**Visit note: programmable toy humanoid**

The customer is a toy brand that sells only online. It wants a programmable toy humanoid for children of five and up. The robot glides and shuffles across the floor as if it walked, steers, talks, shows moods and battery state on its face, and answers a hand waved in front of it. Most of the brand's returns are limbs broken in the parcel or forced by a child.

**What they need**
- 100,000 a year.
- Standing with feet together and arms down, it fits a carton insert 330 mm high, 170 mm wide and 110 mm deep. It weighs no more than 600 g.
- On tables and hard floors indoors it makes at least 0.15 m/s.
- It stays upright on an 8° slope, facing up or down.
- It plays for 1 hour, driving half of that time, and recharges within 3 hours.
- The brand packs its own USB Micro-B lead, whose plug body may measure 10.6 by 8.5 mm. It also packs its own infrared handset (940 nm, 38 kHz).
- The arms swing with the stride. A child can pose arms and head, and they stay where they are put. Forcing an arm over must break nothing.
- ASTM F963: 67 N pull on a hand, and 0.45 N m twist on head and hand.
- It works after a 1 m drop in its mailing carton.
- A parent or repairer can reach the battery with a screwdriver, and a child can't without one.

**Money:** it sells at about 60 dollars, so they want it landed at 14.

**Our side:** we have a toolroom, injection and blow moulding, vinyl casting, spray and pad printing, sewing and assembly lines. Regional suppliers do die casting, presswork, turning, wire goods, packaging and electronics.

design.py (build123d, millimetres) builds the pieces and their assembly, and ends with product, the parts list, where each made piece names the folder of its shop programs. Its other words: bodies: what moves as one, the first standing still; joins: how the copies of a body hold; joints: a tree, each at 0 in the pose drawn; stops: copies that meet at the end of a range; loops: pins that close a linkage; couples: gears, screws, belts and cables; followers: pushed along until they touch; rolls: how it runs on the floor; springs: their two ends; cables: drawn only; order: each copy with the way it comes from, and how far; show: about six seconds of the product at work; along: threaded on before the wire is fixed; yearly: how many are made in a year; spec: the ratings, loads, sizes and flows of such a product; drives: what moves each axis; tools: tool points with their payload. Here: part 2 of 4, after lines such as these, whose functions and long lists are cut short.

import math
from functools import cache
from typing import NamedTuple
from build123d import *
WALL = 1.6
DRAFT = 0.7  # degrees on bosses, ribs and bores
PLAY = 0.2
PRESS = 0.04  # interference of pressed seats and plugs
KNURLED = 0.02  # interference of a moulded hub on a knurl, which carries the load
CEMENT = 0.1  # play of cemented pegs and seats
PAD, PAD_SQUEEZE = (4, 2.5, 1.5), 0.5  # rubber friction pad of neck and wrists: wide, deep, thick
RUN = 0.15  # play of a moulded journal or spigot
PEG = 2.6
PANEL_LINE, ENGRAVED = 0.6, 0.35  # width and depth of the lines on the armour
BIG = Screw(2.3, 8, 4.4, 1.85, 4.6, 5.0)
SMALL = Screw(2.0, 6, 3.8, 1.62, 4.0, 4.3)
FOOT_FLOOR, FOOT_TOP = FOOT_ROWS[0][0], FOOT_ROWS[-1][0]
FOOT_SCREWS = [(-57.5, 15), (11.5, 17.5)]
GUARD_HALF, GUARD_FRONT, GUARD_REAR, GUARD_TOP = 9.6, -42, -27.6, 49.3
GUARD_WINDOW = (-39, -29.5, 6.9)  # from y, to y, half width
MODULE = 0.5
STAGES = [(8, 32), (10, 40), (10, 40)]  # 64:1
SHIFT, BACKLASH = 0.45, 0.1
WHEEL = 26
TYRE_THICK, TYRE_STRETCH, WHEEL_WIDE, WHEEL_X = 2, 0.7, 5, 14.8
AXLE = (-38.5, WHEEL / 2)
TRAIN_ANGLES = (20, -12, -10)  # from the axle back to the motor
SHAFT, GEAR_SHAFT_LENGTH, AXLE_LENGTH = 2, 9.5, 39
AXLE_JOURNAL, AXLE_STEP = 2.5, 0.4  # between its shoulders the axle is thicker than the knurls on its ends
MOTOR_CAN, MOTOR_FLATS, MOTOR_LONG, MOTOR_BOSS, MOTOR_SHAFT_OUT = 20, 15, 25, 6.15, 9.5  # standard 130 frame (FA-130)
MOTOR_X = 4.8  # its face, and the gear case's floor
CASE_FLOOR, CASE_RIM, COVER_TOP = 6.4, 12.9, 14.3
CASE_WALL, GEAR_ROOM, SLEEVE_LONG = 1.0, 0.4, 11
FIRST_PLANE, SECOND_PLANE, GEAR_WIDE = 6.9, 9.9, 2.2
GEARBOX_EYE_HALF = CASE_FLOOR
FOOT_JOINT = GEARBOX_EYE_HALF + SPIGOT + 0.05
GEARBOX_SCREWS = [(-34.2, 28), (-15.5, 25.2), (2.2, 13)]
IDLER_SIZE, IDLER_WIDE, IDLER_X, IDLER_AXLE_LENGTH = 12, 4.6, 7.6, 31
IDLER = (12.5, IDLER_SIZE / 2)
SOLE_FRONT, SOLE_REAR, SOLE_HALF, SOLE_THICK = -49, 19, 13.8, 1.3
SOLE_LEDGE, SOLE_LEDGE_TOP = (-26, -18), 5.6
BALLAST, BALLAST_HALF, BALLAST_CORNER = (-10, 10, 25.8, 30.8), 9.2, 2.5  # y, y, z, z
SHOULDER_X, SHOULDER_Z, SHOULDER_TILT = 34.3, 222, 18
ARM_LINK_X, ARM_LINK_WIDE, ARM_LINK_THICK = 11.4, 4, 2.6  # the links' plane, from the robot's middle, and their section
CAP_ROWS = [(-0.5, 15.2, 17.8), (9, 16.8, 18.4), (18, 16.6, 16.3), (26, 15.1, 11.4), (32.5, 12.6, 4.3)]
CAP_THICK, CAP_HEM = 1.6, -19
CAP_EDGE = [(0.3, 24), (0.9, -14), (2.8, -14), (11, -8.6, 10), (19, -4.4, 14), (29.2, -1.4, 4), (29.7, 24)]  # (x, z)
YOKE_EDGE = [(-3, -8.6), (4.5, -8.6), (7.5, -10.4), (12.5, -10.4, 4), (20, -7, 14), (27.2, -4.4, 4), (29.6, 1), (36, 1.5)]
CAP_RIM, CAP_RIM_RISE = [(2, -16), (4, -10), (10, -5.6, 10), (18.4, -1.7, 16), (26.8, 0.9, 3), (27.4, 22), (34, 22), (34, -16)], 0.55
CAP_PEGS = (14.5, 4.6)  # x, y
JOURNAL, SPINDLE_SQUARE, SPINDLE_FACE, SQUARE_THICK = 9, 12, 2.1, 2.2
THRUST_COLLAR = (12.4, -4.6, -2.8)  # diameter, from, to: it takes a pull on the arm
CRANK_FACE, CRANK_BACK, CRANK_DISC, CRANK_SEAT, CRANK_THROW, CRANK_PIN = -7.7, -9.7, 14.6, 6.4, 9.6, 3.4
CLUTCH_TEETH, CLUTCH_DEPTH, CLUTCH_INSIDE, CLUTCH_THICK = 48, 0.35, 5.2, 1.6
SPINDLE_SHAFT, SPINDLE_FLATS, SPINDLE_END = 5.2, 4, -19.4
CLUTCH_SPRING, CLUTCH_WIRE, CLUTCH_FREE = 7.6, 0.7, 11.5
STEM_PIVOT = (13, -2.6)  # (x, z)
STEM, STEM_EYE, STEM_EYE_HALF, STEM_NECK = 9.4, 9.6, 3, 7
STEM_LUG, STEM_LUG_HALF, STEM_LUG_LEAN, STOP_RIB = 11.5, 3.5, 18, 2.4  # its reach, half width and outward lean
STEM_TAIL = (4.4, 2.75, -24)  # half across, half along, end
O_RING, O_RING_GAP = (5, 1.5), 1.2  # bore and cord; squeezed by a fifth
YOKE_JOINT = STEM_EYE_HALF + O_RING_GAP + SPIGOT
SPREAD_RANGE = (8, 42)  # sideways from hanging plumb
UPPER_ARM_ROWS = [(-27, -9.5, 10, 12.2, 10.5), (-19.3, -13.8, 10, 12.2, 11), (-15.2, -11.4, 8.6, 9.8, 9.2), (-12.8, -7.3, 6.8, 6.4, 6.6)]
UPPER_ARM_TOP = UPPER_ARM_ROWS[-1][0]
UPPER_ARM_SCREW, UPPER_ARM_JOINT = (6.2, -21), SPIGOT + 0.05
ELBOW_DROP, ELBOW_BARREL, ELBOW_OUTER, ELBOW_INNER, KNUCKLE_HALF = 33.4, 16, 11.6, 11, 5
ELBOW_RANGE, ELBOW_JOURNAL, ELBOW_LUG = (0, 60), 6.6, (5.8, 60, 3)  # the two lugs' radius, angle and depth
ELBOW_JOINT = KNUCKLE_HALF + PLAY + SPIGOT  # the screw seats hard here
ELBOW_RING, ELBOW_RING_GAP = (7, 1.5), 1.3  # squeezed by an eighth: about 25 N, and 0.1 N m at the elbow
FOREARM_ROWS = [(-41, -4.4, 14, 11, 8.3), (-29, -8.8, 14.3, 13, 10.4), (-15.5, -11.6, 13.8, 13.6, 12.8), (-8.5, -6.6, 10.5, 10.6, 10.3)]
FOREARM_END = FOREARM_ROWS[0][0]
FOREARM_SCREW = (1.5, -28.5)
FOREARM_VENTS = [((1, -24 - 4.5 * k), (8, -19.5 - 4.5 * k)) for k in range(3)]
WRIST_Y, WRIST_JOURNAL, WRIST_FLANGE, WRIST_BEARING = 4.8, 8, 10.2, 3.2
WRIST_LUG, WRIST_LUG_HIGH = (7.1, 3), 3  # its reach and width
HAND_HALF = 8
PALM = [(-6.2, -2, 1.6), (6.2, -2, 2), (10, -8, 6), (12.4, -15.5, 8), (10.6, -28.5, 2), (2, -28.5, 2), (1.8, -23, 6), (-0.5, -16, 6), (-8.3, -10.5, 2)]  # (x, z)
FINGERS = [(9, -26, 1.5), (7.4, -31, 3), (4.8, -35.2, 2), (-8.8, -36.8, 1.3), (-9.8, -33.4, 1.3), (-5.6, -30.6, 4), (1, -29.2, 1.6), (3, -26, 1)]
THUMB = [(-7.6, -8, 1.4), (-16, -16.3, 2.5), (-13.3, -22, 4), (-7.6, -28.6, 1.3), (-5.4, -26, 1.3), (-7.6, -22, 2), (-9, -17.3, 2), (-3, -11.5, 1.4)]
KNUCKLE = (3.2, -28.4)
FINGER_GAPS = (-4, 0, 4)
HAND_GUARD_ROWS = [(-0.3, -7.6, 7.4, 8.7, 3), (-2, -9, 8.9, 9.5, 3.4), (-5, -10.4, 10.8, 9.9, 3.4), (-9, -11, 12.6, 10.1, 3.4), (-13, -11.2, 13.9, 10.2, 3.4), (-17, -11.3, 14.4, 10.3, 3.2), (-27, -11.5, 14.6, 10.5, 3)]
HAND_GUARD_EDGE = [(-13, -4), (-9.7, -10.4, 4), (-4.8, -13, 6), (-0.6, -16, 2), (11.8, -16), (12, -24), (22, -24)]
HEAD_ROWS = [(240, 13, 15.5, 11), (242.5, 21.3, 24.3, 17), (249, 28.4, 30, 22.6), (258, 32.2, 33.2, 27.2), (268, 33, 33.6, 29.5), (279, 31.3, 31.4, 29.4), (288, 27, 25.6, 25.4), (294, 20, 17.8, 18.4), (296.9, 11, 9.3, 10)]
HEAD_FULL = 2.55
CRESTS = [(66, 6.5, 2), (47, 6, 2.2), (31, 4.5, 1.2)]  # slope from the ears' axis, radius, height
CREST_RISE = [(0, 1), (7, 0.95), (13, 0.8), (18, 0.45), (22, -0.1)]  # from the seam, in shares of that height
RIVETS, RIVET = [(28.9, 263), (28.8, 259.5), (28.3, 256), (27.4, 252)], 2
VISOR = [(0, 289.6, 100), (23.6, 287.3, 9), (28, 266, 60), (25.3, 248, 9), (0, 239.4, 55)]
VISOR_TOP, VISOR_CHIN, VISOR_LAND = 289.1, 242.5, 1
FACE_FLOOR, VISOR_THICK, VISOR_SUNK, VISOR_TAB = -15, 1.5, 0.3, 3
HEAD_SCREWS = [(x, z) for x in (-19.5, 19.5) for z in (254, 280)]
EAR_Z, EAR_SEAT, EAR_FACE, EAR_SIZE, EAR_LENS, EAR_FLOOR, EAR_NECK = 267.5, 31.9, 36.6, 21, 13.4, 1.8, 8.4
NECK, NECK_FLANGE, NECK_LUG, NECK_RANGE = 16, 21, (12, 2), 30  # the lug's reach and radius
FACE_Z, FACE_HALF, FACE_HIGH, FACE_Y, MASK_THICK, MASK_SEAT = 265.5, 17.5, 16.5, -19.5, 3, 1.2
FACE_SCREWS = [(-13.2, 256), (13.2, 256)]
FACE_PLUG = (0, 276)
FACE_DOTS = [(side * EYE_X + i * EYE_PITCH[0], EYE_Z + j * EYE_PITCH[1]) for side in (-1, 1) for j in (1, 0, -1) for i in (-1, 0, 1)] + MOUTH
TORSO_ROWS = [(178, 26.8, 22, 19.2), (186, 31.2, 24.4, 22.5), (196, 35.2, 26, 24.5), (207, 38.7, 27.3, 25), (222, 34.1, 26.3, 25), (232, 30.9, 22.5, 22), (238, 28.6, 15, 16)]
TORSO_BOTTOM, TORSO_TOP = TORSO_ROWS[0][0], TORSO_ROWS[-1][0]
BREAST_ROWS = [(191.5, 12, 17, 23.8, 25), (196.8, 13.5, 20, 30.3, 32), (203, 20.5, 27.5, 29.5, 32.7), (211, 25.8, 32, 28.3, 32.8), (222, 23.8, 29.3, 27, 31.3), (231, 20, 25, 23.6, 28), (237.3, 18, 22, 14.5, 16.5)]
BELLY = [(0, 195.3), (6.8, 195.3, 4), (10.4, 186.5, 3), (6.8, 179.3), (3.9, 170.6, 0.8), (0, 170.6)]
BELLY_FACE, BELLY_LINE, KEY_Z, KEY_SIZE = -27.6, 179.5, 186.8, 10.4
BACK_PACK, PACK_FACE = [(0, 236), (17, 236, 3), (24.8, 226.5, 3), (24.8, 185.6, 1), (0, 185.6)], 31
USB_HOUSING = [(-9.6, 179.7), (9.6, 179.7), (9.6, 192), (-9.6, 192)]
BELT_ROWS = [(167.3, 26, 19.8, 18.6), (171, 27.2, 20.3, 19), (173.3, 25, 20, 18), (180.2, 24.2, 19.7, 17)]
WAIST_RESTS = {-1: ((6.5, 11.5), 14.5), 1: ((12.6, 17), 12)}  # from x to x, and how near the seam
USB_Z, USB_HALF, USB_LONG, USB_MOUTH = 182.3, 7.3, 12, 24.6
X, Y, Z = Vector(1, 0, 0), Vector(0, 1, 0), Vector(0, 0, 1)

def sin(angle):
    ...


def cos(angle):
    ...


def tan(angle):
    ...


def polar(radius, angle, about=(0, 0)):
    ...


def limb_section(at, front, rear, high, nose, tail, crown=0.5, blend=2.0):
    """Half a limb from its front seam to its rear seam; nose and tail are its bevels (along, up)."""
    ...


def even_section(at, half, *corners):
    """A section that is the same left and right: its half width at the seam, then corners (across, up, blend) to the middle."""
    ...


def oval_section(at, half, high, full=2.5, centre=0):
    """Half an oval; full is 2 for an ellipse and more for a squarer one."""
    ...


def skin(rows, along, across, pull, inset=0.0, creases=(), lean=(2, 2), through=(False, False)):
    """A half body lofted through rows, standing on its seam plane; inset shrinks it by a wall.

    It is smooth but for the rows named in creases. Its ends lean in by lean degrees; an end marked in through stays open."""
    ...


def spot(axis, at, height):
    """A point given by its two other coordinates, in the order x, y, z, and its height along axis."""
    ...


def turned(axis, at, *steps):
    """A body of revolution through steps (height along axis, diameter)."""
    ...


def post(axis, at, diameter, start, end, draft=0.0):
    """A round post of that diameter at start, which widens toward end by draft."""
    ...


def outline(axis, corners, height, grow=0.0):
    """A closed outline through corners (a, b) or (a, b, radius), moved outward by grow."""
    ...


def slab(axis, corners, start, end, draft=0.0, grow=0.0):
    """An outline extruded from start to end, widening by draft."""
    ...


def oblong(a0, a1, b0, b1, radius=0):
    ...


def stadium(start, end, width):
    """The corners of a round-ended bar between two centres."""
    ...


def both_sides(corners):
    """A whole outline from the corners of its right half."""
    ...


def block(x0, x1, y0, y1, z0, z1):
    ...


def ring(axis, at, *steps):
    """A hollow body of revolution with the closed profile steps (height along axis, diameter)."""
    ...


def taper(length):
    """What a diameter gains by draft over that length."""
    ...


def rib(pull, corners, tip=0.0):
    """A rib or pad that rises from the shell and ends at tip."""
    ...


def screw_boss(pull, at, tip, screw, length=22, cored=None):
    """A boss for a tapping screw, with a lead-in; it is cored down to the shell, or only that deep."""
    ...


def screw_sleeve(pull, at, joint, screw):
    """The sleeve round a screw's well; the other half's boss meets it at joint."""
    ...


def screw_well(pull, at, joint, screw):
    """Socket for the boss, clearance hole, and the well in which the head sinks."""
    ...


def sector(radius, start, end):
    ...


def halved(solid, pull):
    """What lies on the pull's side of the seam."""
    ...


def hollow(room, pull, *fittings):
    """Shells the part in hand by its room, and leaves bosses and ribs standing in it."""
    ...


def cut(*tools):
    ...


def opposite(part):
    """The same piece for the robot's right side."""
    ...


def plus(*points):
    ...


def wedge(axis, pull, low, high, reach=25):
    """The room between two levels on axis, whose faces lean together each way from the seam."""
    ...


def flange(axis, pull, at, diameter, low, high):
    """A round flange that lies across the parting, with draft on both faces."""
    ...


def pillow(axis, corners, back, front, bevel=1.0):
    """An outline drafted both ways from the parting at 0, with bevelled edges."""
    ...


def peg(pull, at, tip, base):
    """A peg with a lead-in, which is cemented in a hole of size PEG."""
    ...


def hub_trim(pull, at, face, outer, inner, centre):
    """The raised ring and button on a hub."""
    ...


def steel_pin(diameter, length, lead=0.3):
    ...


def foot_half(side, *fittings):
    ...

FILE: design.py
@cache
def make_foot_outer_left():
    """Its bosses pass through the gearbox's eyes, which rest on their gussets."""
    with BuildPart() as foot:
        gussets = [rib(X, oblong(y - 0.6, y + 0.6, *sorted((z + way * 1.7, z + way * 3.4))), GEARBOX_EYE_HALF + 0.05) for y, z in FOOT_SCREWS for way in (1, -1)]
        foot_half(1, *(screw_boss(X, at, -FOOT_JOINT, BIG, 34, 16) for at in FOOT_SCREWS), *gussets)
    return foot.part


@cache
def make_foot_inner_left():
    with BuildPart() as foot:
        foot_half(-1, *(screw_sleeve(-X, at, FOOT_JOINT, BIG) for at in FOOT_SCREWS))
        cut(*(screw_well(-X, at, FOOT_JOINT, BIG) for at in FOOT_SCREWS))
    return foot.part


def make_foot_outer_right():
    return opposite(make_foot_outer_left())


def make_foot_inner_right():
    return opposite(make_foot_inner_left())


def guard_hood(inset=0.0):
    """The instep guard's hood, open underneath."""
    front, rear, top = GUARD_FRONT + 1.5 + inset, GUARD_REAR - inset, GUARD_TOP - 1.2 - inset
    profile = [(front - 0.1, FOOT_TOP - 0.1), (front + 1.2, top - 4.5, 4), (front + 7, top, 3), (rear - 0.3, top), (rear, FOOT_TOP - 0.1)]
    half = GUARD_HALF - 1.3 - inset
    return slab(X, profile, -half - 1, half + 1) & slab(Z, oblong(-half, half, -50, -20), FOOT_TOP + 14, FOOT_TOP - 4, 1)


def make_instep_guard():
    """A hood with two ribs, which carries on the foot's seam; its tabs hook under the foot's roof."""
    y0, y1, half = GUARD_WINDOW
    under = FOOT_TOP - WALL - 0.2
    profile = [(GUARD_FRONT, FOOT_TOP + 0.02), (GUARD_FRONT + 1.6, GUARD_TOP - 4.5, 4), (GUARD_FRONT + 8, GUARD_TOP, 3), (GUARD_REAR - 0.7, GUARD_TOP), (GUARD_REAR - 0.4, FOOT_TOP + 0.02)]
    with BuildPart() as guard:
        add(guard_hood() & block(-20, 20, -50, -20, FOOT_TOP + 0.02, 60))
        cut(slab(Z, oblong(-PANEL_LINE / 2, PANEL_LINE / 2, GUARD_FRONT, GUARD_REAR - 1), FOOT_TOP + 0.6, GUARD_TOP, DRAFT) - guard_hood(ENGRAVED))
        for x in (-GUARD_HALF + 1, GUARD_HALF - 1):
            add(slab(X, profile, x - 2, x + 2) & slab(Z, oblong(x - 0.8, x + 0.8, -50, -20), GUARD_TOP + 1, FOOT_TOP - 1, 1))
        cut(guard_hood(1.4) & slab(Z, oblong(1.35 - half, half - 1.35, -50, -20), FOOT_TOP - 1, GUARD_TOP, -1))
        for sign in (1, -1):
            hook = [(sign * (half - 1.3), under - 1.2), (sign * (half + 1), under - 1.2), (sign * (half + 1), under), (sign * (half - 0.1), under), (sign * (half - 0.1), FOOT_TOP + 0.02), (sign * (half - 1.3), FOOT_TOP + 0.02)]
            add(slab(Y, hook, y0 + 0.1, y1 - 0.1))
    return guard.part


# ---------------------------------------------------------------- foot drives

CENTRES = [AXLE]  # axle, second gear, first gear, motor
for (small, large), slope in zip(STAGES[::-1], TRAIN_ANGLES):
    CENTRES.append(polar(MODULE * (small + large) / 2, slope, CENTRES[-1]))
MOTOR_AT = CENTRES[-1]


def tip_radius(teeth):
    return MODULE * (teeth / 2 + (0.7 + SHIFT if teeth < 17 else 1 - SHIFT))


def gear_face(teeth):
    """A profile-shifted involute gear with a tooth on +x."""
    shift, pitch = SHIFT if teeth < 17 else -SHIFT, MODULE * teeth / 2
    base, foot, tip = pitch * cos(20), pitch - MODULE * (1.2 - shift), tip_radius(teeth)

    def half_tooth(radius):
        pressure = math.acos(min(base / radius, 1))
        return math.degrees((MODULE * (math.pi / 2 + 2 * shift * tan(20)) - BACKLASH / 2) / (2 * pitch) + tan(20) - math.radians(20) - math.tan(pressure) + pressure)

    start = max(base, foot)
    radii = [start, (2 * start + tip) / 3, tip]
    edges = []
    for k in range(teeth):
        turn = 360 * k / teeth
        rise, fall = ([polar(r, turn + sign * half_tooth(r)) for r in radii] for sign in (-1, 1))
        gap = [polar(foot, turn + half_tooth(start)), polar(foot, turn + 360 / teeth - half_tooth(start))]
        edges += [Edge.make_three_point_arc(*rise), Edge.make_line(rise[-1], fall[-1]), Edge.make_three_point_arc(*fall[::-1]), Edge.make_line(*gap)]
        if start > foot:
            edges += [Edge.make_line(fall[0], gap[0]), Edge.make_line(gap[1], polar(start, turn + 360 / teeth - half_tooth(start)))]
    return Face(Wire(edges))


def teeth_between(teeth, start, end):
    with BuildSketch(Plane.XY.offset(start)) as section:
        add(gear_face(teeth))
    extrude(section.sketch, end - start)


def bore_through(diameter, start, end, lead=0.2):
    """A bore along z with a lead-in at each end."""
    cut(turned(Z, (0, 0), (start, diameter + 2 * lead), (start + lead, diameter), (end - lead, diameter), (end, diameter + 2 * lead)))


GEAR_FROM, GEAR_TO, OUTPUT_FACE = CASE_FLOOR + 0.15, CASE_RIM - 0.15, SECOND_PLANE - 0.4


def make_motor_pinion():
    with BuildPart() as pinion:
        teeth_between(STAGES[0][0], FIRST_PLANE - 0.2, SECOND_PLANE + 0.8)
        bore_through(SHAFT - KNURLED, FIRST_PLANE - 0.2, SECOND_PLANE + 0.8, 0.1)
    return pinion.part


def make_first_gear():
    with BuildPart() as gear:
        add(post(Z, (0, 0), 4, GEAR_FROM, FIRST_PLANE))
        teeth_between(STAGES[0][1], FIRST_PLANE, FIRST_PLANE + GEAR_WIDE)
        teeth_between(STAGES[1][0], FIRST_PLANE + GEAR_WIDE, GEAR_TO)
        bore_through(SHAFT + 0.1, GEAR_FROM, GEAR_TO)
    return gear.part


def make_second_gear():
    with BuildPart() as gear:
        teeth_between(STAGES[2][0], GEAR_FROM, SECOND_PLANE)
        teeth_between(STAGES[1][1], SECOND_PLANE, SECOND_PLANE + GEAR_WIDE)
        add(post(Z, (0, 0), 4, SECOND_PLANE + GEAR_WIDE, GEAR_TO))
        bore_through(SHAFT + 0.1, GEAR_FROM, GEAR_TO)
    return gear.part


def make_output_gear():
    """Pressed on the axle's knurl within its own disc; the thin spacer beyond is clear of the axle."""
    with BuildPart() as gear:
        teeth_between(STAGES[2][1], FIRST_PLANE, OUTPUT_FACE)
        add(post(Z, (0, 0), 4.2, GEAR_FROM, GEAR_TO))
        bore_through(AXLE_JOURNAL - KNURLED, GEAR_FROM, GEAR_TO)
        cut(post(Z, (0, 0), AXLE_JOURNAL + 0.05, OUTPUT_FACE, GEAR_TO))
    return gear.part


def make_gear_shaft():
    return steel_pin(SHAFT, GEAR_SHAFT_LENGTH)


def axle_steps():
    """Level and diameter; the wheels stop on its shoulders."""
    half = [(WHEEL_X - AXLE_STEP + 0.15, AXLE_JOURNAL), (WHEEL_X + 0.15, SHAFT), (AXLE_LENGTH / 2 - 0.3, SHAFT), (AXLE_LENGTH / 2, SHAFT - 0.6)]
    return [(-level, size) for level, size in half[::-1]] + half


def make_drive_axle():
    with BuildPart() as axle:
        add(turned(Z, (0, 0), *axle_steps()))
    return axle.part


def make_idler_axle():
    return steel_pin(SHAFT, IDLER_AXLE_LENGTH)


def gear_chamber(grow):
    """The outline that runs round the gears at a distance grow."""
    radii = [tip_radius(STAGES[2][1]), tip_radius(STAGES[1][1]), tip_radius(STAGES[0][1]), 4.2]
    with BuildSketch() as chamber:
        for centre, radius in zip(CENTRES, radii):
            with Locations(centre):
                Circle(radius + grow)
    return chamber.sketch


def motor_section(grow=0.0):
    with BuildSketch() as section:
        Circle(MOTOR_CAN / 2 + grow)
        Rectangle(2 * MOTOR_CAN, MOTOR_FLATS + 2 * grow, mode=Mode.INTERSECT)
    return section.sketch


def motor_prism(grow, start, end, draft):
    sections = [(Plane.YZ.offset(x) * Pos(*MOTOR_AT) * motor_section(more)).wire() for x, more in ((start, grow), (end, grow + abs(end - start) * tan(draft)))]
    return Solid.make_loft(sections, ruled=True)


def chamber_prism(grow, start, end, draft):
    sections = [(Plane.YZ.offset(x) * gear_chamber(more)).wire() for x, more in ((start, grow), (end, grow + abs(end - start) * tan(draft)))]
    return Solid.make_loft(sections, ruled=True)


def make_gear_case():
    """Holds the motor in a sleeve, and hangs on the foot's two screw bosses."""
    with BuildPart() as case:
        add(chamber_prism(GEAR_ROOM + CASE_WALL, CASE_RIM, MOTOR_X, DRAFT))
        add(motor_prism(1.15, MOTOR_X - SLEEVE_LONG, MOTOR_X, DRAFT))
        with BuildSketch(Plane.YZ.offset(MOTOR_X)):
            with Locations(MOTOR_AT):
                add(motor_section(1.3))
            for at, toward in zip(FOOT_SCREWS, (AXLE, MOTOR_AT)):
                SlotCenterPoint(tuple(v / 2 for v in plus(at, toward)), at, 7.8)
        extrude(amount=CASE_FLOOR - MOTOR_X)
        add(post(X, AXLE, AXLE_JOURNAL + 2.6, -WHEEL_X + 0.3, MOTOR_X, DRAFT))
        add([post(X, at, 7.2, -GEARBOX_EYE_HALF, MOTOR_X, DRAFT) for at in FOOT_SCREWS])
        add([post(X, at, SMALL.boss + 0.2, CASE_RIM, MOTOR_X, DRAFT) for at in GEARBOX_SCREWS])
        cut(chamber_prism(GEAR_ROOM, CASE_FLOOR, CASE_RIM + 1, DRAFT), motor_prism(-PRESS / 2, MOTOR_X, MOTOR_X - SLEEVE_LONG - 1, DRAFT))
        cut(*(post(X, at, SMALL.pilot - 0.06, CASE_FLOOR, CASE_RIM + 1, DRAFT) for at in GEARBOX_SCREWS))
        cut(post(X, MOTOR_AT, MOTOR_BOSS + 0.1, MOTOR_X - 1, CASE_FLOOR + 1), *(post(X, at, SHAFT + 0.1, MOTOR_X, CASE_FLOOR + 1) for at in CENTRES[1:3]))
        cut(turned(X, AXLE, (-WHEEL_X, AXLE_JOURNAL + 0.1), (-WHEEL_X + 3, AXLE_JOURNAL + 0.1), (CASE_FLOOR + 1, AXLE_JOURNAL + 0.1 + taper(18))))
        cut(*(turned(X, at, (-GEARBOX_EYE_HALF, BIG.boss + 0.55), (0, BIG.boss + 0.4), (GEARBOX_EYE_HALF, BIG.boss + 0.55)) for at in FOOT_SCREWS))
    return case.part


def make_gear_cover():
    """The two gear shafts are pressed into it, and locate it on the case."""
    with BuildPart() as cover:
        with BuildSketch(Plane.YZ.offset(CASE_RIM)):
            add(gear_chamber(GEAR_ROOM + CASE_WALL))
            with Locations(*GEARBOX_SCREWS):
                Circle(SMALL.boss / 2 + 0.5)
        extrude(amount=COVER_TOP - CASE_RIM)
        cut(*(post(X, at, SHAFT - KNURLED, CASE_RIM - 1, COVER_TOP + 1) for at in CENTRES[1:3]))
        cut(post(X, MOTOR_AT, SHAFT + 0.8, CASE_RIM - 1, COVER_TOP + 1))  # clears the motor's shaft
        cut(post(X, AXLE, AXLE_JOURNAL + 0.1, CASE_RIM - 1, COVER_TOP + 1), *(post(X, at, SMALL.size + 0.3, CASE_RIM - 1, COVER_TOP + 1) for at in GEARBOX_SCREWS))
    return cover.part


def make_wheel():
    rim, half = WHEEL - 2 * TYRE_THICK, WHEEL_WIDE / 2
    with BuildPart() as wheel:
        add(turned(Z, (0, 0), (-half, rim - 0.6), (0.3 - half, rim), (half - 0.3, rim), (half, rim - 0.6)))
        cut(*(ring(Z * sign, (0, 0), (0.8, 5.2), (half, 5), (half, rim - 2.6), (0.8, rim - 2.8)) for sign in (1, -1)))
        bore_through(SHAFT - KNURLED, -half, half)  # the knurl does the rest
    return wheel.part


def make_tyre():
    # stretched on the wheel; drawn as moulded, so its bore lies inside the rim
    with BuildPart() as tyre:
        Cylinder(WHEEL / 2, WHEEL_WIDE)
        fillet(tyre.edges().filter_by(GeomType.CIRCLE), 0.9)
        Hole(WHEEL / 2 - TYRE_THICK - TYRE_STRETCH / 2)
    return tyre.part


def make_idler_roller():
    half = IDLER_WIDE / 2
    with BuildPart() as roller:
        Cylinder(IDLER_SIZE / 2, IDLER_WIDE)
        fillet(roller.edges().filter_by(GeomType.CIRCLE), 0.8)
        cut(*(ring(Z * sign, (0, 0), (0.7, 4.8), (half, 4.6), (half, IDLER_SIZE - 3), (0.7, IDLER_SIZE - 3.2)) for sign in (1, -1)))
        bore_through(SHAFT - KNURLED, -half, half)
    return roller.part


def make_sole_plate():
    """Closes the foot round the gear case and the rollers; its ledges lie in grooves of the foot's halves."""
    low, high = FOOT_FLOOR + 0.2, FOOT_FLOOR + 0.2 + SOLE_THICK
    with BuildPart() as sole:
        with BuildSketch(Plane.XY.offset(low)):
            with Locations((0, (SOLE_FRONT + SOLE_REAR) / 2)):
                Rectangle(2 * SOLE_HALF, SOLE_REAR - SOLE_FRONT)
            with Locations((MOTOR_X - 0.3, AXLE[0])):
                Rectangle(SOLE_HALF, 17.5, align=(Align.MIN, Align.CENTER), mode=Mode.SUBTRACT)
            for sign in (1, -1):
                with Locations((sign * (IDLER_X + SOLE_HALF / 2 - 0.4), IDLER[0] + 2)):
                    Rectangle(SOLE_HALF, IDLER_SIZE + 4.6, mode=Mode.SUBTRACT)
        extrude(amount=SOLE_THICK)
        add(block(-SOLE_HALF - 2, -SOLE_HALF + 1.5, *SOLE_LEDGE, high + 0.45, SOLE_LEDGE_TOP))
        add(block(-SOLE_HALF, -SOLE_HALF + 1.5, *SOLE_LEDGE, high, high + 0.45))
        add(block(SOLE_HALF - 1.5, SOLE_HALF + 2, *SOLE_LEDGE, high + 0.45, SOLE_LEDGE_TOP))
        add(block(SOLE_HALF - 1.5, SOLE_HALF, *SOLE_LEDGE, high, high + 0.45))
    return sole.part


def make_ballast():
    y0, y1, z0, z1 = BALLAST
    with BuildPart() as ballast:
        with BuildSketch():
            RectangleRounded(2 * BALLAST_HALF, y1 - y0, BALLAST_CORNER)
        extrude(amount=z1 - z0)
    return ballast.part


def make_motor_can():
    """A 130 motor with its two tags; the face is at z = 0."""
    with BuildPart() as can:
        with BuildSketch():
            add(motor_section())
        extrude(amount=-MOTOR_LONG)
        add([post(Z, (0, 0), MOTOR_BOSS, 0, CASE_FLOOR - MOTOR_X), post(Z, (0, 0), 10, -MOTOR_LONG - 2, -MOTOR_LONG)])
        add([block(x - 0.9, x + 0.9, MOTOR_FLATS / 2, MOTOR_FLATS / 2 + 1, -MOTOR_LONG + 0.5, -MOTOR_LONG + 3.5) for x in (-4, 4)])
        cut(post(Z, (0, 0), SHAFT + 0.06, -MOTOR_LONG, 2), post(Z, (0, 0), 12.4, -19.1, -4.9))
    return can.part


def make_motor_rotor():
    with BuildPart() as rotor:
        add(turned(Z, (0, 0), (0.1 - MOTOR_LONG, SHAFT), (-19, SHAFT), (-19, 12), (-5, 12), (-5, SHAFT), (MOTOR_SHAFT_OUT, SHAFT)))
    return rotor.part


# ---------------------------------------------------------------- shoulders


@cache
def shoulder_skin(side, inset=0.0, inner_end=0.0):
    """The shoulder's hood, in front of or behind its seam."""
    rows = []
    for x, half, top in CAP_ROWS:
        drop = top - CAP_HEM
        rows.append((x, [(CAP_HEM, 0, 0), (CAP_HEM + 0.6, half + 0.4, 1.5), (top - 0.62 * drop, half, 0), (top - 0.3 * drop, 0.94 * half, 0), (top - 0.08 * drop, 0.66 * half, 0), (top - 0.2, 0.26 * half, 0), (top, 0, 0)]))
    rows[0] = (rows[0][0] + inner_end, rows[0][1])
    return skin(rows, X, Z, Y * side, inset, lean=(DRAFT, 3))


def cap_form(inset=0.0):
    return shoulder_skin(1, inset, -2) + shoulder_skin(1, inset, -2).mirror(Plane.XZ)


def cap_opening():
    return slab(Y, [(-9, 24), *CAP_EDGE, (40, 24), (40, -30), (-9, -30)], -25, 25)


def cap_peg_level():
    return CAP_ROWS[1][2] - CAP_THICK - 4.6


def make_shoulder_cap():
    """The same on both sides; its pegs are cemented in the yoke."""
    with BuildPart() as cap:
        add(cap_form())
        add(cap_form(-CAP_RIM_RISE) & slab(Y, CAP_RIM, -25, 25))
        hollow(cap_form(CAP_THICK).cut(*(peg(Z, (CAP_PEGS[0], side * CAP_PEGS[1]), cap_peg_level(), 22) for side in (1, -1))), Z)
        cut(cap_opening())
    return cap.part


YOKE_INSET = CAP_THICK + 0.15


def yoke_form(side, inset=0.0):
    return shoulder_skin(side, YOKE_INSET + inset, 0.9 - YOKE_INSET)


def yoke_openings(side):
    return [slab(Y * side, [*YOKE_EDGE, (36, -30), (-3, -30)], 22, -1, DRAFT), post(X, (0, 0), JOURNAL + 0.1, -2, SPINDLE_FACE + 0.6)]


def yoke_peg_hole(side):
    return post(Z, (CAP_PEGS[0], side * CAP_PEGS[1]), PEG, cap_peg_level() + 0.2, 30)


def stem_stops(side, clear):
    """Two ribs between which the stem's lug swings; up to clear they leave room for its eye."""
    near, far = STEM_LUG_HALF, STEM_LUG_HALF + STOP_RIB
    profile = [(0.8, 2.8), (2.7, 2.8), (3.4, near), (25, near), (25, far), (4.8, far), (0.8, 3.3)]  # along the lug, and across it
    stops = []
    for spread, way in zip(SPREAD_RANGE, (-1, 1)):
        angle = 90 - STEM_LUG_LEAN + spread - SHOULDER_TILT
        stops.append(rib(Y * side, [polar(across, angle + 90 * way, polar(along, angle, STEM_PIVOT)) for along, across in profile]) - post(Y * side, STEM_PIVOT, STEM_EYE + 0.6, clear, -1, DRAFT))
    return stops


def yoke_half(side, *fittings):
    """The black half shell under the cap: it traps the spindle's square, and carries the stem's eye."""
    pull, half = Y * side, SPINDLE_SQUARE / 2 + 0.1
    add(yoke_form(side))
    back = SPINDLE_FACE + SQUARE_THICK + 0.1
    pocket = rib(pull, [(1, -half - WALL), (back + WALL, -half - WALL), (back + WALL, 1), (back + WALL + 1.2, 1), (back + WALL + 0.6, half + WALL), (1, half + WALL)])  # it runs into the nearer stop
    pocket -= slab(pull, oblong(0, back, -half + 0.1, half - 0.1), 12, -1, DRAFT)
    hollow(yoke_form(side, WALL), pull, pocket, *stem_stops(side, STEM_EYE_HALF + 0.4 + O_RING_GAP * (side > 0)), *fittings)
    cut(*yoke_openings(side), yoke_peg_hole(side))


def make_yoke_body():
    with BuildPart() as yoke:
        collar = ring(-Y, STEM_PIVOT, (STEM_EYE_HALF, 4), (18, 4), (18, 8.4), (STEM_EYE_HALF, 8))
        yoke_half(-1, screw_boss(-Y, STEM_PIVOT, -YOKE_JOINT, BIG, 26, 16), collar)
    return yoke.part


def make_yoke_cover():
    with BuildPart() as yoke:
        yoke_half(1, screw_sleeve(Y, STEM_PIVOT, YOKE_JOINT, BIG))
        cut(screw_well(Y, STEM_PIVOT, YOKE_JOINT, BIG))
    return yoke.part

def make_shoulder_spindle():
    """Along z: square, journal in the torso with its thrust collar, seat for the crank, and flats for the clutch."""
    pilot_end = SPINDLE_END + SMALL.length + 0.5
    with BuildPart() as spindle:
        add(slab(Z, oblong(-SPINDLE_SQUARE / 2, SPINDLE_SQUARE / 2, -SPINDLE_SQUARE / 2, SPINDLE_SQUARE / 2, 1), SPINDLE_FACE, SPINDLE_FACE + SQUARE_THICK))
        add(post(Z, (0, 0), JOURNAL - 0.15, CRANK_FACE, SPINDLE_FACE, 0.6))
        add(post(Z, (0, 0), *THRUST_COLLAR))
        add(turned(Z, (0, 0), (CRANK_BACK + 0.2, CRANK_SEAT - 0.6), (CRANK_BACK + 0.5, CRANK_SEAT), (CRANK_FACE, CRANK_SEAT)))
        add(post(Z, (0, 0), SPINDLE_SHAFT - 0.2, SPINDLE_END, CRANK_BACK + 0.2, 0.6) & slab(Z, oblong(-5, 5, 0.1 - SPINDLE_FLATS / 2, SPINDLE_FLATS / 2 - 0.1), SPINDLE_END, CRANK_BACK + 0.2, 0.6))
        cut(post(Z, (0, 0), 5.4, CRANK_FACE + WALL, 5, DRAFT), post(Z, (0, 0), 2, pilot_end + 1.2, CRANK_FACE + 2, DRAFT), post(Z, (0, 0), SMALL.pilot, SPINDLE_END, pilot_end, -0.6))
    return spindle.part


def ratchet_tooth(angle, level, way):
    """One radial tooth of the clutch, standing on level."""
    faces = []
    for radius in (CLUTCH_INSIDE, CRANK_DISC / 2 - 0.2):
        half = 0.96 * radius * tan(180 / CLUTCH_TEETH)
        faces.append(Wire.make_polygon([(radius, -half, level), (radius, half, level), (radius, 0.12 * half, level + way * CLUTCH_DEPTH), (radius, -0.12 * half, level + way * CLUTCH_DEPTH)]))
    return Solid.make_loft(faces, ruled=True).rotate(Axis.Z, angle)


def make_shoulder_crank():
    """Free on the spindle, along z; only the clutch ties it to the arm, so a forced arm slips."""
    tip = (ARM_LINK_X - SHOULDER_X) / cos(SHOULDER_TILT) - 3
    with BuildPart() as crank:
        with BuildSketch(Plane.XY.offset(CRANK_BACK)):
            Circle(CRANK_DISC / 2)
            SlotCenterPoint((CRANK_THROW / 2, 0), (CRANK_THROW, 0), 6)
        extrude(amount=CRANK_FACE - CRANK_BACK)
        add([ratchet_tooth(360 * k / CLUTCH_TEETH, CRANK_BACK, -1) for k in range(CLUTCH_TEETH)])
        add(turned(Z, (CRANK_THROW, 0), (tip, CRANK_PIN - 0.8), (tip + 0.5, CRANK_PIN - 0.07), (tip + 6.5, CRANK_PIN + 0.07), (CRANK_BACK, CRANK_PIN + 0.7)))
        cut(turned(Z, (0, 0), (CRANK_BACK - 1, CRANK_SEAT + RUN), (CRANK_FACE - 0.3, CRANK_SEAT + RUN), (CRANK_FACE, CRANK_SEAT + RUN + 0.6)))
    return crank.part


CLUTCH_FACE = CRANK_BACK - CLUTCH_DEPTH - 0.07


def make_clutch_disc():
    """Slides on the spindle's flats; the spring presses its four teeth into the crank's."""
    with BuildPart() as disc:
        with BuildSketch(Plane.XY.offset(CLUTCH_FACE)):
            Circle(CRANK_DISC / 2)
        extrude(amount=-CLUTCH_THICK)
        add([ratchet_tooth(90 * k, CLUTCH_FACE, 1) for k in range(4)])
        add(turned(Z, (0, 0), (CLUTCH_FACE - CLUTCH_THICK, CLUTCH_SPRING + 2.4), (CLUTCH_FACE - CLUTCH_THICK - 1, CLUTCH_SPRING + 2.3)) - post(Z, (0, 0), CLUTCH_SPRING + 0.4, -20, 0))
        cut(post(Z, (0, 0), SPINDLE_SHAFT + 0.15, -20, 0) & block(-5, 5, -SPINDLE_FLATS / 2 - 0.08, SPINDLE_FLATS / 2 + 0.08, -20, 0))
    return disc.part


CLUTCH_SPRING_LENGTH = CLUTCH_FACE - CLUTCH_THICK - SPINDLE_END


def spring_tube(outer, wire, length):
    with BuildPart() as spring:
        Cylinder(outer / 2, length, align=(Align.CENTER, Align.CENTER, Align.MIN))
        Hole(outer / 2 - wire)
    return spring.part


def make_clutch_spring():
    return spring_tube(CLUTCH_SPRING, CLUTCH_WIRE, CLUTCH_SPRING_LENGTH)


def make_washer(size, thick):
    with BuildPart() as washer:
        Cylinder(size / 2, thick, align=(Align.CENTER, Align.CENTER, Align.MIN))
        Hole(SMALL.size / 2 + 0.1)
    return washer.part


def make_o_ring(bore, cord):
    with BuildPart() as o_ring:
        Torus((bore + cord) / 2, cord / 2)
    return o_ring.part


def stem_bore():
    return post(Z, (0, 0), 2.9, -4.4, -30, 0.6)


def make_arm_stem():
    """An O-ring presses its eye against the yoke; its square neck and its tail are trapped in the upper arm."""
    neck, under = STEM_NECK / 2, UPPER_ARM_TOP - WALL - 0.15
    across, along, end = STEM_TAIL
    lug = [polar(side, -STEM_LUG_LEAN, polar(reach, 90 - STEM_LUG_LEAN)) for reach, side in ((2, -STEM_LUG_HALF), (2, STEM_LUG_HALF), (STEM_LUG, STEM_LUG_HALF), (STEM_LUG, -STEM_LUG_HALF))]
    with BuildPart() as stem:
        add(post(Y, (0, 0), STEM_EYE, -STEM_EYE_HALF, STEM_EYE_HALF))
        add([slab(Y, lug, -2.2, 2.2), slab(Y, oblong(-4.2, 4.2, -7, -1), 0.2 - STEM_EYE_HALF, STEM_EYE_HALF - 0.2)])
        add(turned(Z, (0, 0), (-4.6, 5.4), (-6.2, STEM), (UPPER_ARM_TOP + 0.05, STEM)) & wedge(Z, Y, UPPER_ARM_TOP + 0.06, 0))
        add(pillow(Y, oblong(-neck, neck, under - 0.5, UPPER_ARM_TOP + 1), -neck, neck, 0.8))
        add(pillow(Y, oblong(-neck - 1.6, neck + 1.6, under - 1.4, under), -neck - 1.2, neck + 1.2, 0.2))
        add(pillow(Y, oblong(-across, across, end, under - 0.5), -along, along, 0.3))
        cut(post(Y, (0, 0), BIG.boss + 0.3, -4, 4), stem_bore())
    return stem.part


# ---------------------------------------------------------------- arms

ELBOW = (0, -ELBOW_DROP)


def arm_skin(rows, side, inset, creases, blend):
    sections = [limb_section(z, front, rear, outer if side > 0 else inner, ((rear - front) / 6, 4.2), ((rear - front) / 6, 4.2), 0.4, blend) for z, front, rear, outer, inner in rows]
    return skin(sections, Z, Y, X * side, inset, creases=creases, lean=(DRAFT, DRAFT))


def elbow_end(side):
    return ELBOW_OUTER if side > 0 else ELBOW_INNER


@cache
def upper_arm_form(side, inset=0.0):
    barrel = turned(X * side, ELBOW, (0, ELBOW_BARREL + 0.2 - 2 * inset), (elbow_end(side) - 2.6, ELBOW_BARREL - 0.1 - 2 * inset), (elbow_end(side) - 2.6 + 0.4, ELBOW_BARREL - 1 - 2 * inset), (elbow_end(side) - inset + 0.01, ELBOW_BARREL - 1.4 - 2 * inset))
    return arm_skin(UPPER_ARM_ROWS, side, inset, (1,), 2.5) + barrel


def upper_arm_openings(side):
    pull, neck, rim = X * side, STEM_NECK / 2, KNUCKLE_HALF + PLAY * (side < 0)
    knuckle = post(pull, ELBOW, ELBOW_BARREL + 0.5, rim, -1, DRAFT)
    mouth = slab(pull, oblong(-5.4, 5.4, -ELBOW_DROP, UPPER_ARM_ROWS[0][0] + WALL + 0.6), rim, -1, DRAFT)
    return [knuckle + mouth, slab(pull, oblong(-neck, neck, UPPER_ARM_TOP - WALL - 0.3, 0), neck, -1, DRAFT)]


def tail_rest(side):
    return rib(X * side, oblong(-1.3, 1.3 if side > 0 else 3.6, STEM_TAIL[2] - 1.8, STEM_TAIL[2] + 3), STEM_TAIL[0] + 0.1)


def elbow_sector(at, start, end, radius, low, high):
    """What lies between two angles of a ring round the elbow's screw boss."""
    return ring(X, at, (low, 4.4), (low, 2 * radius), (high, 2 * radius), (high, 4.4)) & slab(X, [plus(at, p) for p in sector(2 * radius, start, end)], low - 1, high + 1)


@cache
def make_upper_arm_outer_left():
    """Its journal runs through the forearm's knuckle, and its two lugs limit the elbow."""
    radius, wide, deep = ELBOW_LUG
    tip = -ELBOW_JOINT
    with BuildPart() as arm:
        add(upper_arm_form(1))
        add(hub_trim(X, ELBOW, ELBOW_OUTER - 0.3, ELBOW_BARREL - 2.4, 11, 7)[0])
        web = rib(X, oblong(UPPER_ARM_SCREW[0] + 1.3, 11, UPPER_ARM_SCREW[1] - 1.2, UPPER_ARM_SCREW[1] + 1.2), 0.2)
        roots = [slab(X, [plus(ELBOW, p) for p in sector(ELBOW_BARREL / 2 - 1, middle - wide / 2, middle + wide / 2)], KNUCKLE_HALF + 0.2, ELBOW_OUTER, DRAFT) - post(X, ELBOW, 4, 0, 20) for middle in (0, 180)]
        hollow(upper_arm_form(1, WALL), X, screw_boss(X, UPPER_ARM_SCREW, -UPPER_ARM_JOINT, SMALL), web, tail_rest(1), *roots)
        cut(*upper_arm_openings(1))
        add(screw_boss(X, ELBOW, tip, SMALL, ELBOW_OUTER - 1 - tip))
        add(ring(X, ELBOW, (0.5 - KNUCKLE_HALF, 3.8), (ELBOW_OUTER - 1, 3.8), (ELBOW_OUTER - 1, ELBOW_JOURNAL + 0.2), (0.5 - KNUCKLE_HALF, ELBOW_JOURNAL - 0.2)))
        add([elbow_sector(ELBOW, middle - wide / 2, middle + wide / 2, radius, KNUCKLE_HALF - deep, KNUCKLE_HALF + 0.2) for middle in (0, 180)])
    return arm.part


@cache
def make_upper_arm_inner_left():
    """An O-ring on the shoulder of its sleeve presses the knuckle against the outer half's rim."""
    with BuildPart() as arm:
        add(upper_arm_form(-1))
        shoulder = post(-X, ELBOW, ELBOW_RING[0] + 1.8 * ELBOW_RING[1], KNUCKLE_HALF + ELBOW_RING_GAP, ELBOW_INNER + 1, DRAFT)
        hollow(upper_arm_form(-1, WALL), -X, screw_sleeve(-X, UPPER_ARM_SCREW, UPPER_ARM_JOINT, SMALL), screw_sleeve(-X, ELBOW, ELBOW_JOINT, SMALL), shoulder, tail_rest(-1))
        cut(*upper_arm_openings(-1), screw_well(-X, UPPER_ARM_SCREW, UPPER_ARM_JOINT, SMALL), screw_well(-X, ELBOW, ELBOW_JOINT, SMALL))
    return arm.part


def make_upper_arm_outer_right():
    return opposite(make_upper_arm_outer_left())


def make_upper_arm_inner_right():
    return opposite(make_upper_arm_inner_left())


@cache
def forearm_form(side, inset=0.0):
    """The forearm with its knuckle, about the elbow."""
    pull = X * side
    knuckle = post(pull, (0, 0), ELBOW_BARREL - 0.3 - 2 * inset, KNUCKLE_HALF - inset, 0, 1)
    neck = slab(pull, oblong(-5.6, 6.5, -13, -3), KNUCKLE_HALF - 0.2 - inset, 0, 1, -inset)
    return arm_skin(FOREARM_ROWS, side, inset, (2,), 1.3).fuse(knuckle, neck)


def wrist_bore():
    return post(Z, (0, WRIST_Y), WRIST_JOURNAL + RUN, FOREARM_END - 2, FOREARM_END + WRIST_BEARING + 0.3)


WRIST_PAD = Pos(PAD_SQUEEZE - WRIST_JOURNAL / 2, WRIST_Y, FOREARM_END + WRIST_BEARING - 0.2 - PAD[2]) * Rot(0, 0, -90)


def make_friction_pad():
    """Its face at y = 0 presses on a journal."""
    with BuildPart() as pad:
        Box(*PAD, align=(Align.CENTER, Align.MAX, Align.MIN))
    return pad.part


def pad_seat(under=0.0):
    wide, deep, thick = PAD
    return slab(-Y, oblong(-wide / 2 - PLAY, wide / 2 + PLAY, -under, thick + 0.5), -1, deep)


def elbow_windows():
    radius, wide, _ = ELBOW_LUG
    return [elbow_sector((0, 0), middle + ELBOW_RANGE[0] - wide / 2, middle + ELBOW_RANGE[1] + wide / 2, radius + 0.3, 1, 8) for middle in (0, 180)]


def forearm_half(side, *fittings):
    pull = X * side
    add(forearm_form(side))
    bearing = rib(pull, oblong(WRIST_Y - 5.6, WRIST_Y + 5.6, FOREARM_END + 1, FOREARM_END + WRIST_BEARING - 0.1))
    hollow(forearm_form(side, WALL), pull, bearing, *fittings)
    cut(wrist_bore(), post(pull, (0, 0), ELBOW_JOURNAL + 0.15 + 0.1 * side, 1, 8))


@cache
def make_forearm_outer_left():
    """The elbow's lugs run in two windows of its knuckle."""
    radius, wide, deep = ELBOW_LUG
    with BuildPart() as arm:
        forearm_half(1, screw_boss(X, FOREARM_SCREW, 0, SMALL), post(X, (0, 0), ELBOW_BARREL - 1.5, KNUCKLE_HALF - deep, KNUCKLE_HALF))
        cut(*elbow_windows())
        cut(*(slab(X, stadium(a, b, 1.8), 10, 20) - arm_skin(FOREARM_ROWS, 1, 0.5, (2,), 1.3) for a, b in FOREARM_VENTS))
    return arm.part


@cache
def make_forearm_inner_left():
    """Two ribs stop the hand's lug at a quarter turn each way."""
    low, inside = FOREARM_END + 1, WRIST_FLANGE / 2 + 0.3
    with BuildPart() as arm:
        stops = [rib(-X, oblong(*sorted((WRIST_Y + way * inside, WRIST_Y + way * 12)), low, FOREARM_END + WRIST_BEARING + WRIST_LUG_HIGH + 0.2), WRIST_LUG[1] / 2) for way in (1, -1)]
        forearm_half(-1, screw_sleeve(-X, FOREARM_SCREW, 0, SMALL), *stops)
        cut(screw_well(-X, FOREARM_SCREW, 0, SMALL), WRIST_PAD * pad_seat())
    return arm.part


def make_forearm_outer_right():
    return opposite(make_forearm_outer_left())


def make_forearm_inner_right():
    return opposite(make_forearm_inner_left())


WRIST_COLLAR = WRIST_FLANGE + 0.4


def hand_pockets():
    """Cored from behind."""
    palm = [(-4.6, -3.8), (5.2, -3.8), (8.3, -8.7), (10.5, -15.6), (9.1, -25), (3.6, -25), (3.5, -22.6), (0.9, -14.9), (-5.9, -9.9)]
    thumb = [(-9.2, -12.4), (-13.6, -16.7), (-11.2, -21.3), (-10.9, -16.6), (-7.6, -13.2)]
    return [slab(Y, palm, WALL - HAND_HALF, 12, DRAFT), slab(Y, oblong(-1.5, 1.5, -5, WRIST_BEARING + 0.4), -1.6, 12, DRAFT), slab(Y, thumb, WALL - HAND_HALF, 12, DRAFT)]


def finger_gaps():
    return [slab(Z, oblong(-12, 20, y - 0.5, y + 0.5), KNUCKLE[1] - 0.5, -60, DRAFT) for y in FINGER_GAPS]


@cache
def make_hand_left():
    """A curled claw, about the wrist."""
    reach, wide = WRIST_LUG
    top = WRIST_BEARING + 0.1
    with BuildPart() as hand:
        add([pillow(Y, PALM, -HAND_HALF, HAND_HALF), pillow(Y, FINGERS, 0.4 - HAND_HALF, HAND_HALF - 0.4, 0.7), pillow(Y, THUMB, 0.5 - HAND_HALF, 0.8, 0.8)])
        add(turned(Y, KNUCKLE, (-HAND_HALF - 1, 3.4), (-HAND_HALF - 0.2, 5.2), (0, 5.5), (HAND_HALF - 0.2, 5.2)))
        add([flange(Z, Y, (0, 0), WRIST_COLLAR, -2.6, -0.05), post(Z, (0, 0), WRIST_JOURNAL, -1, top + 0.5), flange(Z, Y, (0, 0), WRIST_FLANGE, top, top + 1.5)])
        add(block(3, reach, -wide / 2, wide / 2, top + 0.1, top + WRIST_LUG_HIGH))
        cut(*hand_pockets(), *finger_gaps())
    return hand.part


def make_hand_right():
    return opposite(make_hand_left())


def hand_guard_form(inset=0.0):
    rows = [(HAND_GUARD_ROWS[0][0] - inset, *HAND_GUARD_ROWS[1][1:]), *HAND_GUARD_ROWS[2:]] if inset else HAND_GUARD_ROWS
    return Solid.make_loft([outline(Z, oblong(inner, outer, -half, half, radius), z, -inset - 0.3 * (inset and not k)) for k, (z, inner, outer, half, radius) in enumerate(rows)], ruled=True)


def hand_guard_opening():
    return slab(Y, [*HAND_GUARD_EDGE, (22, -35), (-13, -35)], -15, 15)


def hand_guard_gap():
    """It is open toward the body."""
    return slab(Z, oblong(-20, -6.9, -8.1, 8.1, 1.5), -20, 1, DRAFT)


def make_hand_guard():
    """Cemented on the hand's collar; the same on both sides."""
    reach, wide = WRIST_LUG
    with BuildPart() as guard:
        add(hand_guard_form())
        hollow(hand_guard_form(1.3), -Z)
        cut(hand_guard_opening(), post(Z, (0, 0), WRIST_COLLAR + CEMENT, -3, 1), hand_guard_gap(), block(0, reach + 0.3, -wide / 2 - 0.2, wide / 2 + 0.2, -3, 1))
    return guard.part


# ---------------------------------------------------------------- head


@cache
def head_skin(side, inset=0.0):
    return skin([oval_section(z, half, front if side < 0 else rear, HEAD_FULL) for z, half, front, rear in HEAD_ROWS], Z, X, Y * side, inset)


def on_helmet(side, start, way):
    """Where a ray from inside leaves the helmet."""
    return max((point for point, _ in head_skin(side).find_intersection_points(Axis(start, way))), key=lambda point: point.dot(way))


def crest(side, slope, radius, high):
    """A rounded ridge that runs over the helmet from the seam, and dies out toward brow and nape."""
    way, stretch = Vector(cos(slope), 0, sin(slope)), 1 if side < 0 else 0.95
    rings = []
    for reach, share in CREST_RISE:
        centre = on_helmet(side, Vector(0, side * max(reach * stretch, 0.01), EAR_Z), way) + way * (share * high - radius - 0.03 * reach)
        rings.append(Wire.make_circle(radius, Plane(origin=(centre.X, side * reach * stretch, centre.Z), x_dir=-way, z_dir=Y)))
    return Solid.make_loft(rings)


def rivet(at):
    level = -on_helmet(-1, spot(Y, at, -0.1), -Y).Y
    with BuildPart() as stud:
        add(post(-Y, at, RIVET, level - 2.5, level + 0.4))
        fillet(stud.edges().sort_by(Axis.Y)[0], 0.8)
    return stud.part


@cache
def helmet_form(side, inset=0.0):
    """The helmet with the flats for the ears, and its neck."""
    pull, roof = Y * side, TORSO_TOP - WALL - 0.45
    form = head_skin(side, inset) & wedge(X, pull, inset - EAR_SEAT, EAR_SEAT - inset, 40).moved(Pos(0, 0, EAR_Z))
    neck = [flange(Z, pull, (0, 0), NECK - 2 * inset, roof - WALL + inset, HEAD_ROWS[0][0] + 3)]
    if not inset:
        neck += [flange(Z, pull, (0, 0), NECK_FLANGE, roof - WALL, roof), flange(Z, pull, (0, 0), NECK_FLANGE - 1, TORSO_TOP + 0.05, HEAD_ROWS[0][0] + 1)]
    return form.fuse(*(halved(piece, pull) for piece in neck))


def crests(side):
    return [crest(side, angle, radius, high) for slope, radius, high in CRESTS for angle in (slope, 180 - slope)]


def helmet_openings():
    half = EAR_NECK / 2 + 0.05
    return [slab(X, oblong(-half, half, EAR_Z - half, EAR_Z + half), *ends) for ends in ((28, 40), (-28, -40))] + [post(Z, (0, 0), NECK - 2 * WALL - 3, 230, TORSO_TOP)]


def visor_prism(grow, draft):
    return slab(-Y, both_sides(VISOR), -FACE_FLOOR, 45, draft, grow)


def visor_rim():
    """What is taken off the helmet's feather edge, to leave a land round the visor."""
    land = outline(-Y, both_sides(VISOR), 0.1, VISOR_LAND)
    points = [on_helmet(-1, land @ (k / 28), -Y) for k in range(28)]
    edges = [Edge.make_spline([p + Vector(p.X, 0, p.Z - FACE_Z) * share for p in points], periodic=True) for share in (-0.1, 0.05)]
    return Solid.extrude(Face.make_surface_from_curves(*edges), -Y * 20)


def visor_tabs(grow=0.0):
    """Each tab's outline, and the way its barb points."""
    return [(oblong(-VISOR_TAB - grow, VISOR_TAB + grow, *sorted((edge - way * (0.25 - grow), edge - way * (1.45 + 4 * grow)))), edge, way) for edge, way in ((VISOR_TOP, 1), (VISOR_CHIN, -1))]


def make_helmet_front():
    reach, radius = NECK_LUG
    roof = TORSO_TOP - WALL - 0.6
    with BuildPart() as helmet:
        add(helmet_form(-1))
        cut(visor_rim())
        add(crests(-1) + [rivet((sign * x, z)) for x, z in RIVETS for sign in (1, -1)])
        add(slab(Z, stadium((0, -NECK / 2 - radius + 0.8), (0, -reach), 2 * radius), roof - 1.3, roof) & slab(-Y, oblong(-9, 9, roof - 1.35, roof + 0.05), 7.5, 16, -DRAFT))
        room = helmet_form(-1, WALL).split(Plane(origin=(0, FACE_FLOOR + WALL, 0), z_dir=Y))
        hollow(room, -Y, *(screw_boss(-Y, at, 0, BIG) for at in HEAD_SCREWS), *(post(-Y, at, SMALL.boss, -FACE_FLOOR - 3.5, 20, DRAFT) for at in FACE_SCREWS))
        cut(visor_prism(0, DRAFT), *helmet_openings())
        add([post(-Y, at, SMALL.boss + 0.4, -FACE_Y, -FACE_FLOOR, 2) for at in FACE_SCREWS])
        add(slab(-Y, oblong(-8, 8, FACE_Z + FACE_HIGH - 1.4, FACE_Z + FACE_HIGH - 0.2), -FACE_Y, -FACE_FLOOR, 1))
        cut(*(post(-Y, at, SMALL.pilot - 0.1, 5, 22, 0.6) for at in FACE_SCREWS))
        cut(*(slab(-Y, corners, 12, 16) for corners, _, _ in visor_tabs(0.15)), slab(-Y, oblong(FACE_PLUG[0] - 6.5, FACE_PLUG[0] + 6.5, FACE_PLUG[1] - 3.5, FACE_PLUG[1] + 3.5, 1), 12, 16))
    return helmet.part


def make_helmet_rear():
    with BuildPart() as helmet:
        add(helmet_form(1))
        add(crests(1))
        hollow(helmet_form(1, WALL), Y, *(screw_sleeve(Y, at, 0, BIG) for at in HEAD_SCREWS))
        cut(*helmet_openings(), *(screw_well(Y, at, 0, BIG) for at in HEAD_SCREWS))
    return helmet.part


def visor_slits():
    return [slab(-Y, oblong(x - 0.55, x + 0.55, edge - 2.2, edge + 2.2), 21, 10, DRAFT) for x in (-VISOR_TAB - 0.6, VISOR_TAB + 0.6) for edge in (VISOR_TOP, VISOR_CHIN)]


def make_visor():
    """A smoked dome on a skirt; two tabs snap behind the helmet's face wall."""
    behind = FACE_FLOOR + WALL + 0.05
    with BuildPart() as visor:
        add(head_skin(-1, VISOR_SUNK) & visor_prism(-0.1, -DRAFT))
        cut(head_skin(-1, VISOR_SUNK + VISOR_THICK) & slab(-Y, both_sides(VISOR), 10, 45, -DRAFT, -1.35), *visor_slits())
        for _, edge, way in visor_tabs():
            hook = [(FACE_FLOOR - 0.5, 0.25), (behind, 0.25), (behind, -0.5), (behind + 0.4, -0.5), (behind + 2, 0.5), (behind + 2, 1.35), (FACE_FLOOR - 0.5, 1.35)]
            add(slab(X, [(y, edge - way * inward) for y, inward in hook], 0.1 - VISOR_TAB, VISOR_TAB - 0.1))
    return visor.part


def make_light_mask():
    """Gives each lamp a cell of its own; z points at the visor."""
    with BuildPart() as mask:
        with BuildSketch():
            RectangleRounded(2 * FACE_HALF, 2 * FACE_HIGH, 6)
            with Locations(*((x, z - FACE_Z) for x, z in FACE_DOTS)):
                Circle(1.35, mode=Mode.SUBTRACT)
            with Locations(*((x, z - FACE_Z) for x, z in FACE_SCREWS)):
                Circle(SMALL.size / 2 + 0.15, mode=Mode.SUBTRACT)
        extrude(amount=MASK_THICK)
        cut(*(post(Z, (x, z - FACE_Z), SMALL.well, MASK_SEAT, 4) for x, z in FACE_SCREWS))
    return mask.part


def make_ear():
    """Along z from the helmet's flat; its square neck is trapped in the seam."""
    high, under, half = EAR_FACE - EAR_SEAT, -WALL - 0.15, EAR_NECK / 2
    with BuildPart() as ear:
        add(slab(Z, oblong(-half - 1.5, half + 1.5, -half, half), under - 1.2, under))
        add(slab(Z, oblong(-half, half, -half, half), under, 0.02))
        add(turned(Z, (0, 0), (0.02, EAR_SIZE), (2.6, EAR_SIZE - 0.4), (high - 0.6, EAR_SIZE - 2.2), (high, EAR_SIZE - 4)))
        for angle in (45, 135, 225, 315):
            add(slab(Z, [(8, -3.4), (13.4, -1.5, 1.2), (13.4, 1.5, 1.2), (8, 3.4)], 0.02, 2.4, -14).rotate(Axis.Z, angle))
        cut(turned(Z, (0, 0), (under, EAR_NECK - 3.2), (EAR_FLOOR, EAR_NECK - 3), (EAR_FLOOR, EAR_LENS + 0.3), (high - 0.3, EAR_LENS + 0.3), (high, EAR_LENS + 0.8)))
    return ear.part


def make_ear_lens():
    """A domed button, cemented in the ear."""
    high, radius = EAR_FACE - EAR_SEAT - EAR_FLOOR, EAR_LENS / 2
    with BuildPart() as lens:
        with BuildSketch(Plane.XZ):
            with BuildLine():
                Polyline((radius, high - 0.2), (radius, 0.3), (radius - 0.3, 0), (radius - 1.3, 0), (radius - 1.4, high - 1.3), (0, high - 0.6), (0, high + 0.8), (0.5, high + 0.8))
                TangentArc((0.5, high + 0.8), (radius, high - 0.2), tangent=(1, 0))
            make_face()
        revolve(axis=Axis.Z)
    return lens.part


# ---------------------------------------------------------------- trunk


def trunk_skin(rows, side, inset=0.0, square=0.78, **how):
    sections = []
    for z, half, front, rear in rows:
        deep = front if side < 0 else rear
        sections.append(even_section(z, half, (half - 0.02 * deep, 0.62 * deep, 4), (square * half, 0.9 * deep, 5), (0.35 * half, deep, 0), (0, deep, 0)))
    return skin(sections, Z, X, Y * side, inset, **how)


def plate_skin(rows, inset, creases):
    """A bevelled armour plate on the front."""
    return skin([even_section(z, root_half + 0.7, (root_half, edge - 5, 1), (half, edge, 1.2), (half / 2, middle - 0.3, 0), (0, middle, 0)) for z, half, root_half, edge, middle in rows], Z, X, -Y, inset, creases=creases)


@cache
def torso_skin(side, inset=0.0):
    return trunk_skin(TORSO_ROWS, side, inset, creases=(3,))


@cache
def breast_skin(inset=0.0):
    return plate_skin(BREAST_ROWS, inset, (1, 5))


def belly(inset=0.0):
    levels = [(-BELLY_FACE - inset, -1.3 * (not inset) - 0.6 * bool(inset)), (-BELLY_FACE - inset - 1.8, 0), (0, 0.45)]
    return Solid.make_loft([outline(-Y, both_sides(BELLY), level, grow - inset) for level, grow in levels], ruled=True)


@cache
def chest_form(inset=0.0):
    return torso_skin(-1, inset).fuse(breast_skin(inset), belly(inset))


@cache
def back_form(inset=0.0):
    return torso_skin(1, inset).fuse(slab(Y, both_sides(BACK_PACK), PACK_FACE - inset, 12, 2, -inset), slab(Y, USB_HOUSING, USB_MOUTH + 1.8 - inset, 12, 2, -inset))


def shoulder_place(hand):
    """The shoulder's frame on the left (1) or right (-1) side."""
    return Pos(hand * SHOULDER_X, 0, SHOULDER_Z) * Rot(0, 0, 90 - 90 * hand) * Rot(0, -SHOULDER_TILT, 0)


NECK_PAD = Pos(0, PAD_SQUEEZE - NECK / 2, TORSO_TOP - 0.2 - PAD[2])


def waist_rests(side):
    """Two ledges that lie on the pelvis's rim, so that the torso can't rock on the ears."""
    (inner, outer), tip = WAIST_RESTS[side]
    low = BELT_ROWS[-1][0] - tip * tan(1) + 0.1
    return [slab(Y * side, oblong(*sorted((sign * inner, sign * outer)), low, low + 1.8), tip, 26, 1) for sign in (1, -1)]


def torso_openings(side):
    """Seats for the waist, the shoulders and the neck, which has a friction pad in front."""
    waist = trunk_skin([(z, *BELT_ROWS[-1][1:]) for z in (160, TORSO_BOTTOM + WALL + 1)], side, -0.4)
    collar, low, high = THRUST_COLLAR
    shoulders = [shoulder_place(hand) * (post(X, (0, 0), JOURNAL + 0.2, CRANK_FACE - 1, 5) + flange(X, Y, (0, 0), collar + 0.6, low - 0.3, high + PLAY)) for hand in (1, -1)]
    neck = [post(Z, (0, 0), NECK + RUN, TORSO_TOP - 3, TORSO_TOP + 3), *([NECK_PAD * pad_seat(0.6)] if side < 0 else [])]
    return [waist.cut(*waist_rests(side)), *neck, *shoulders]
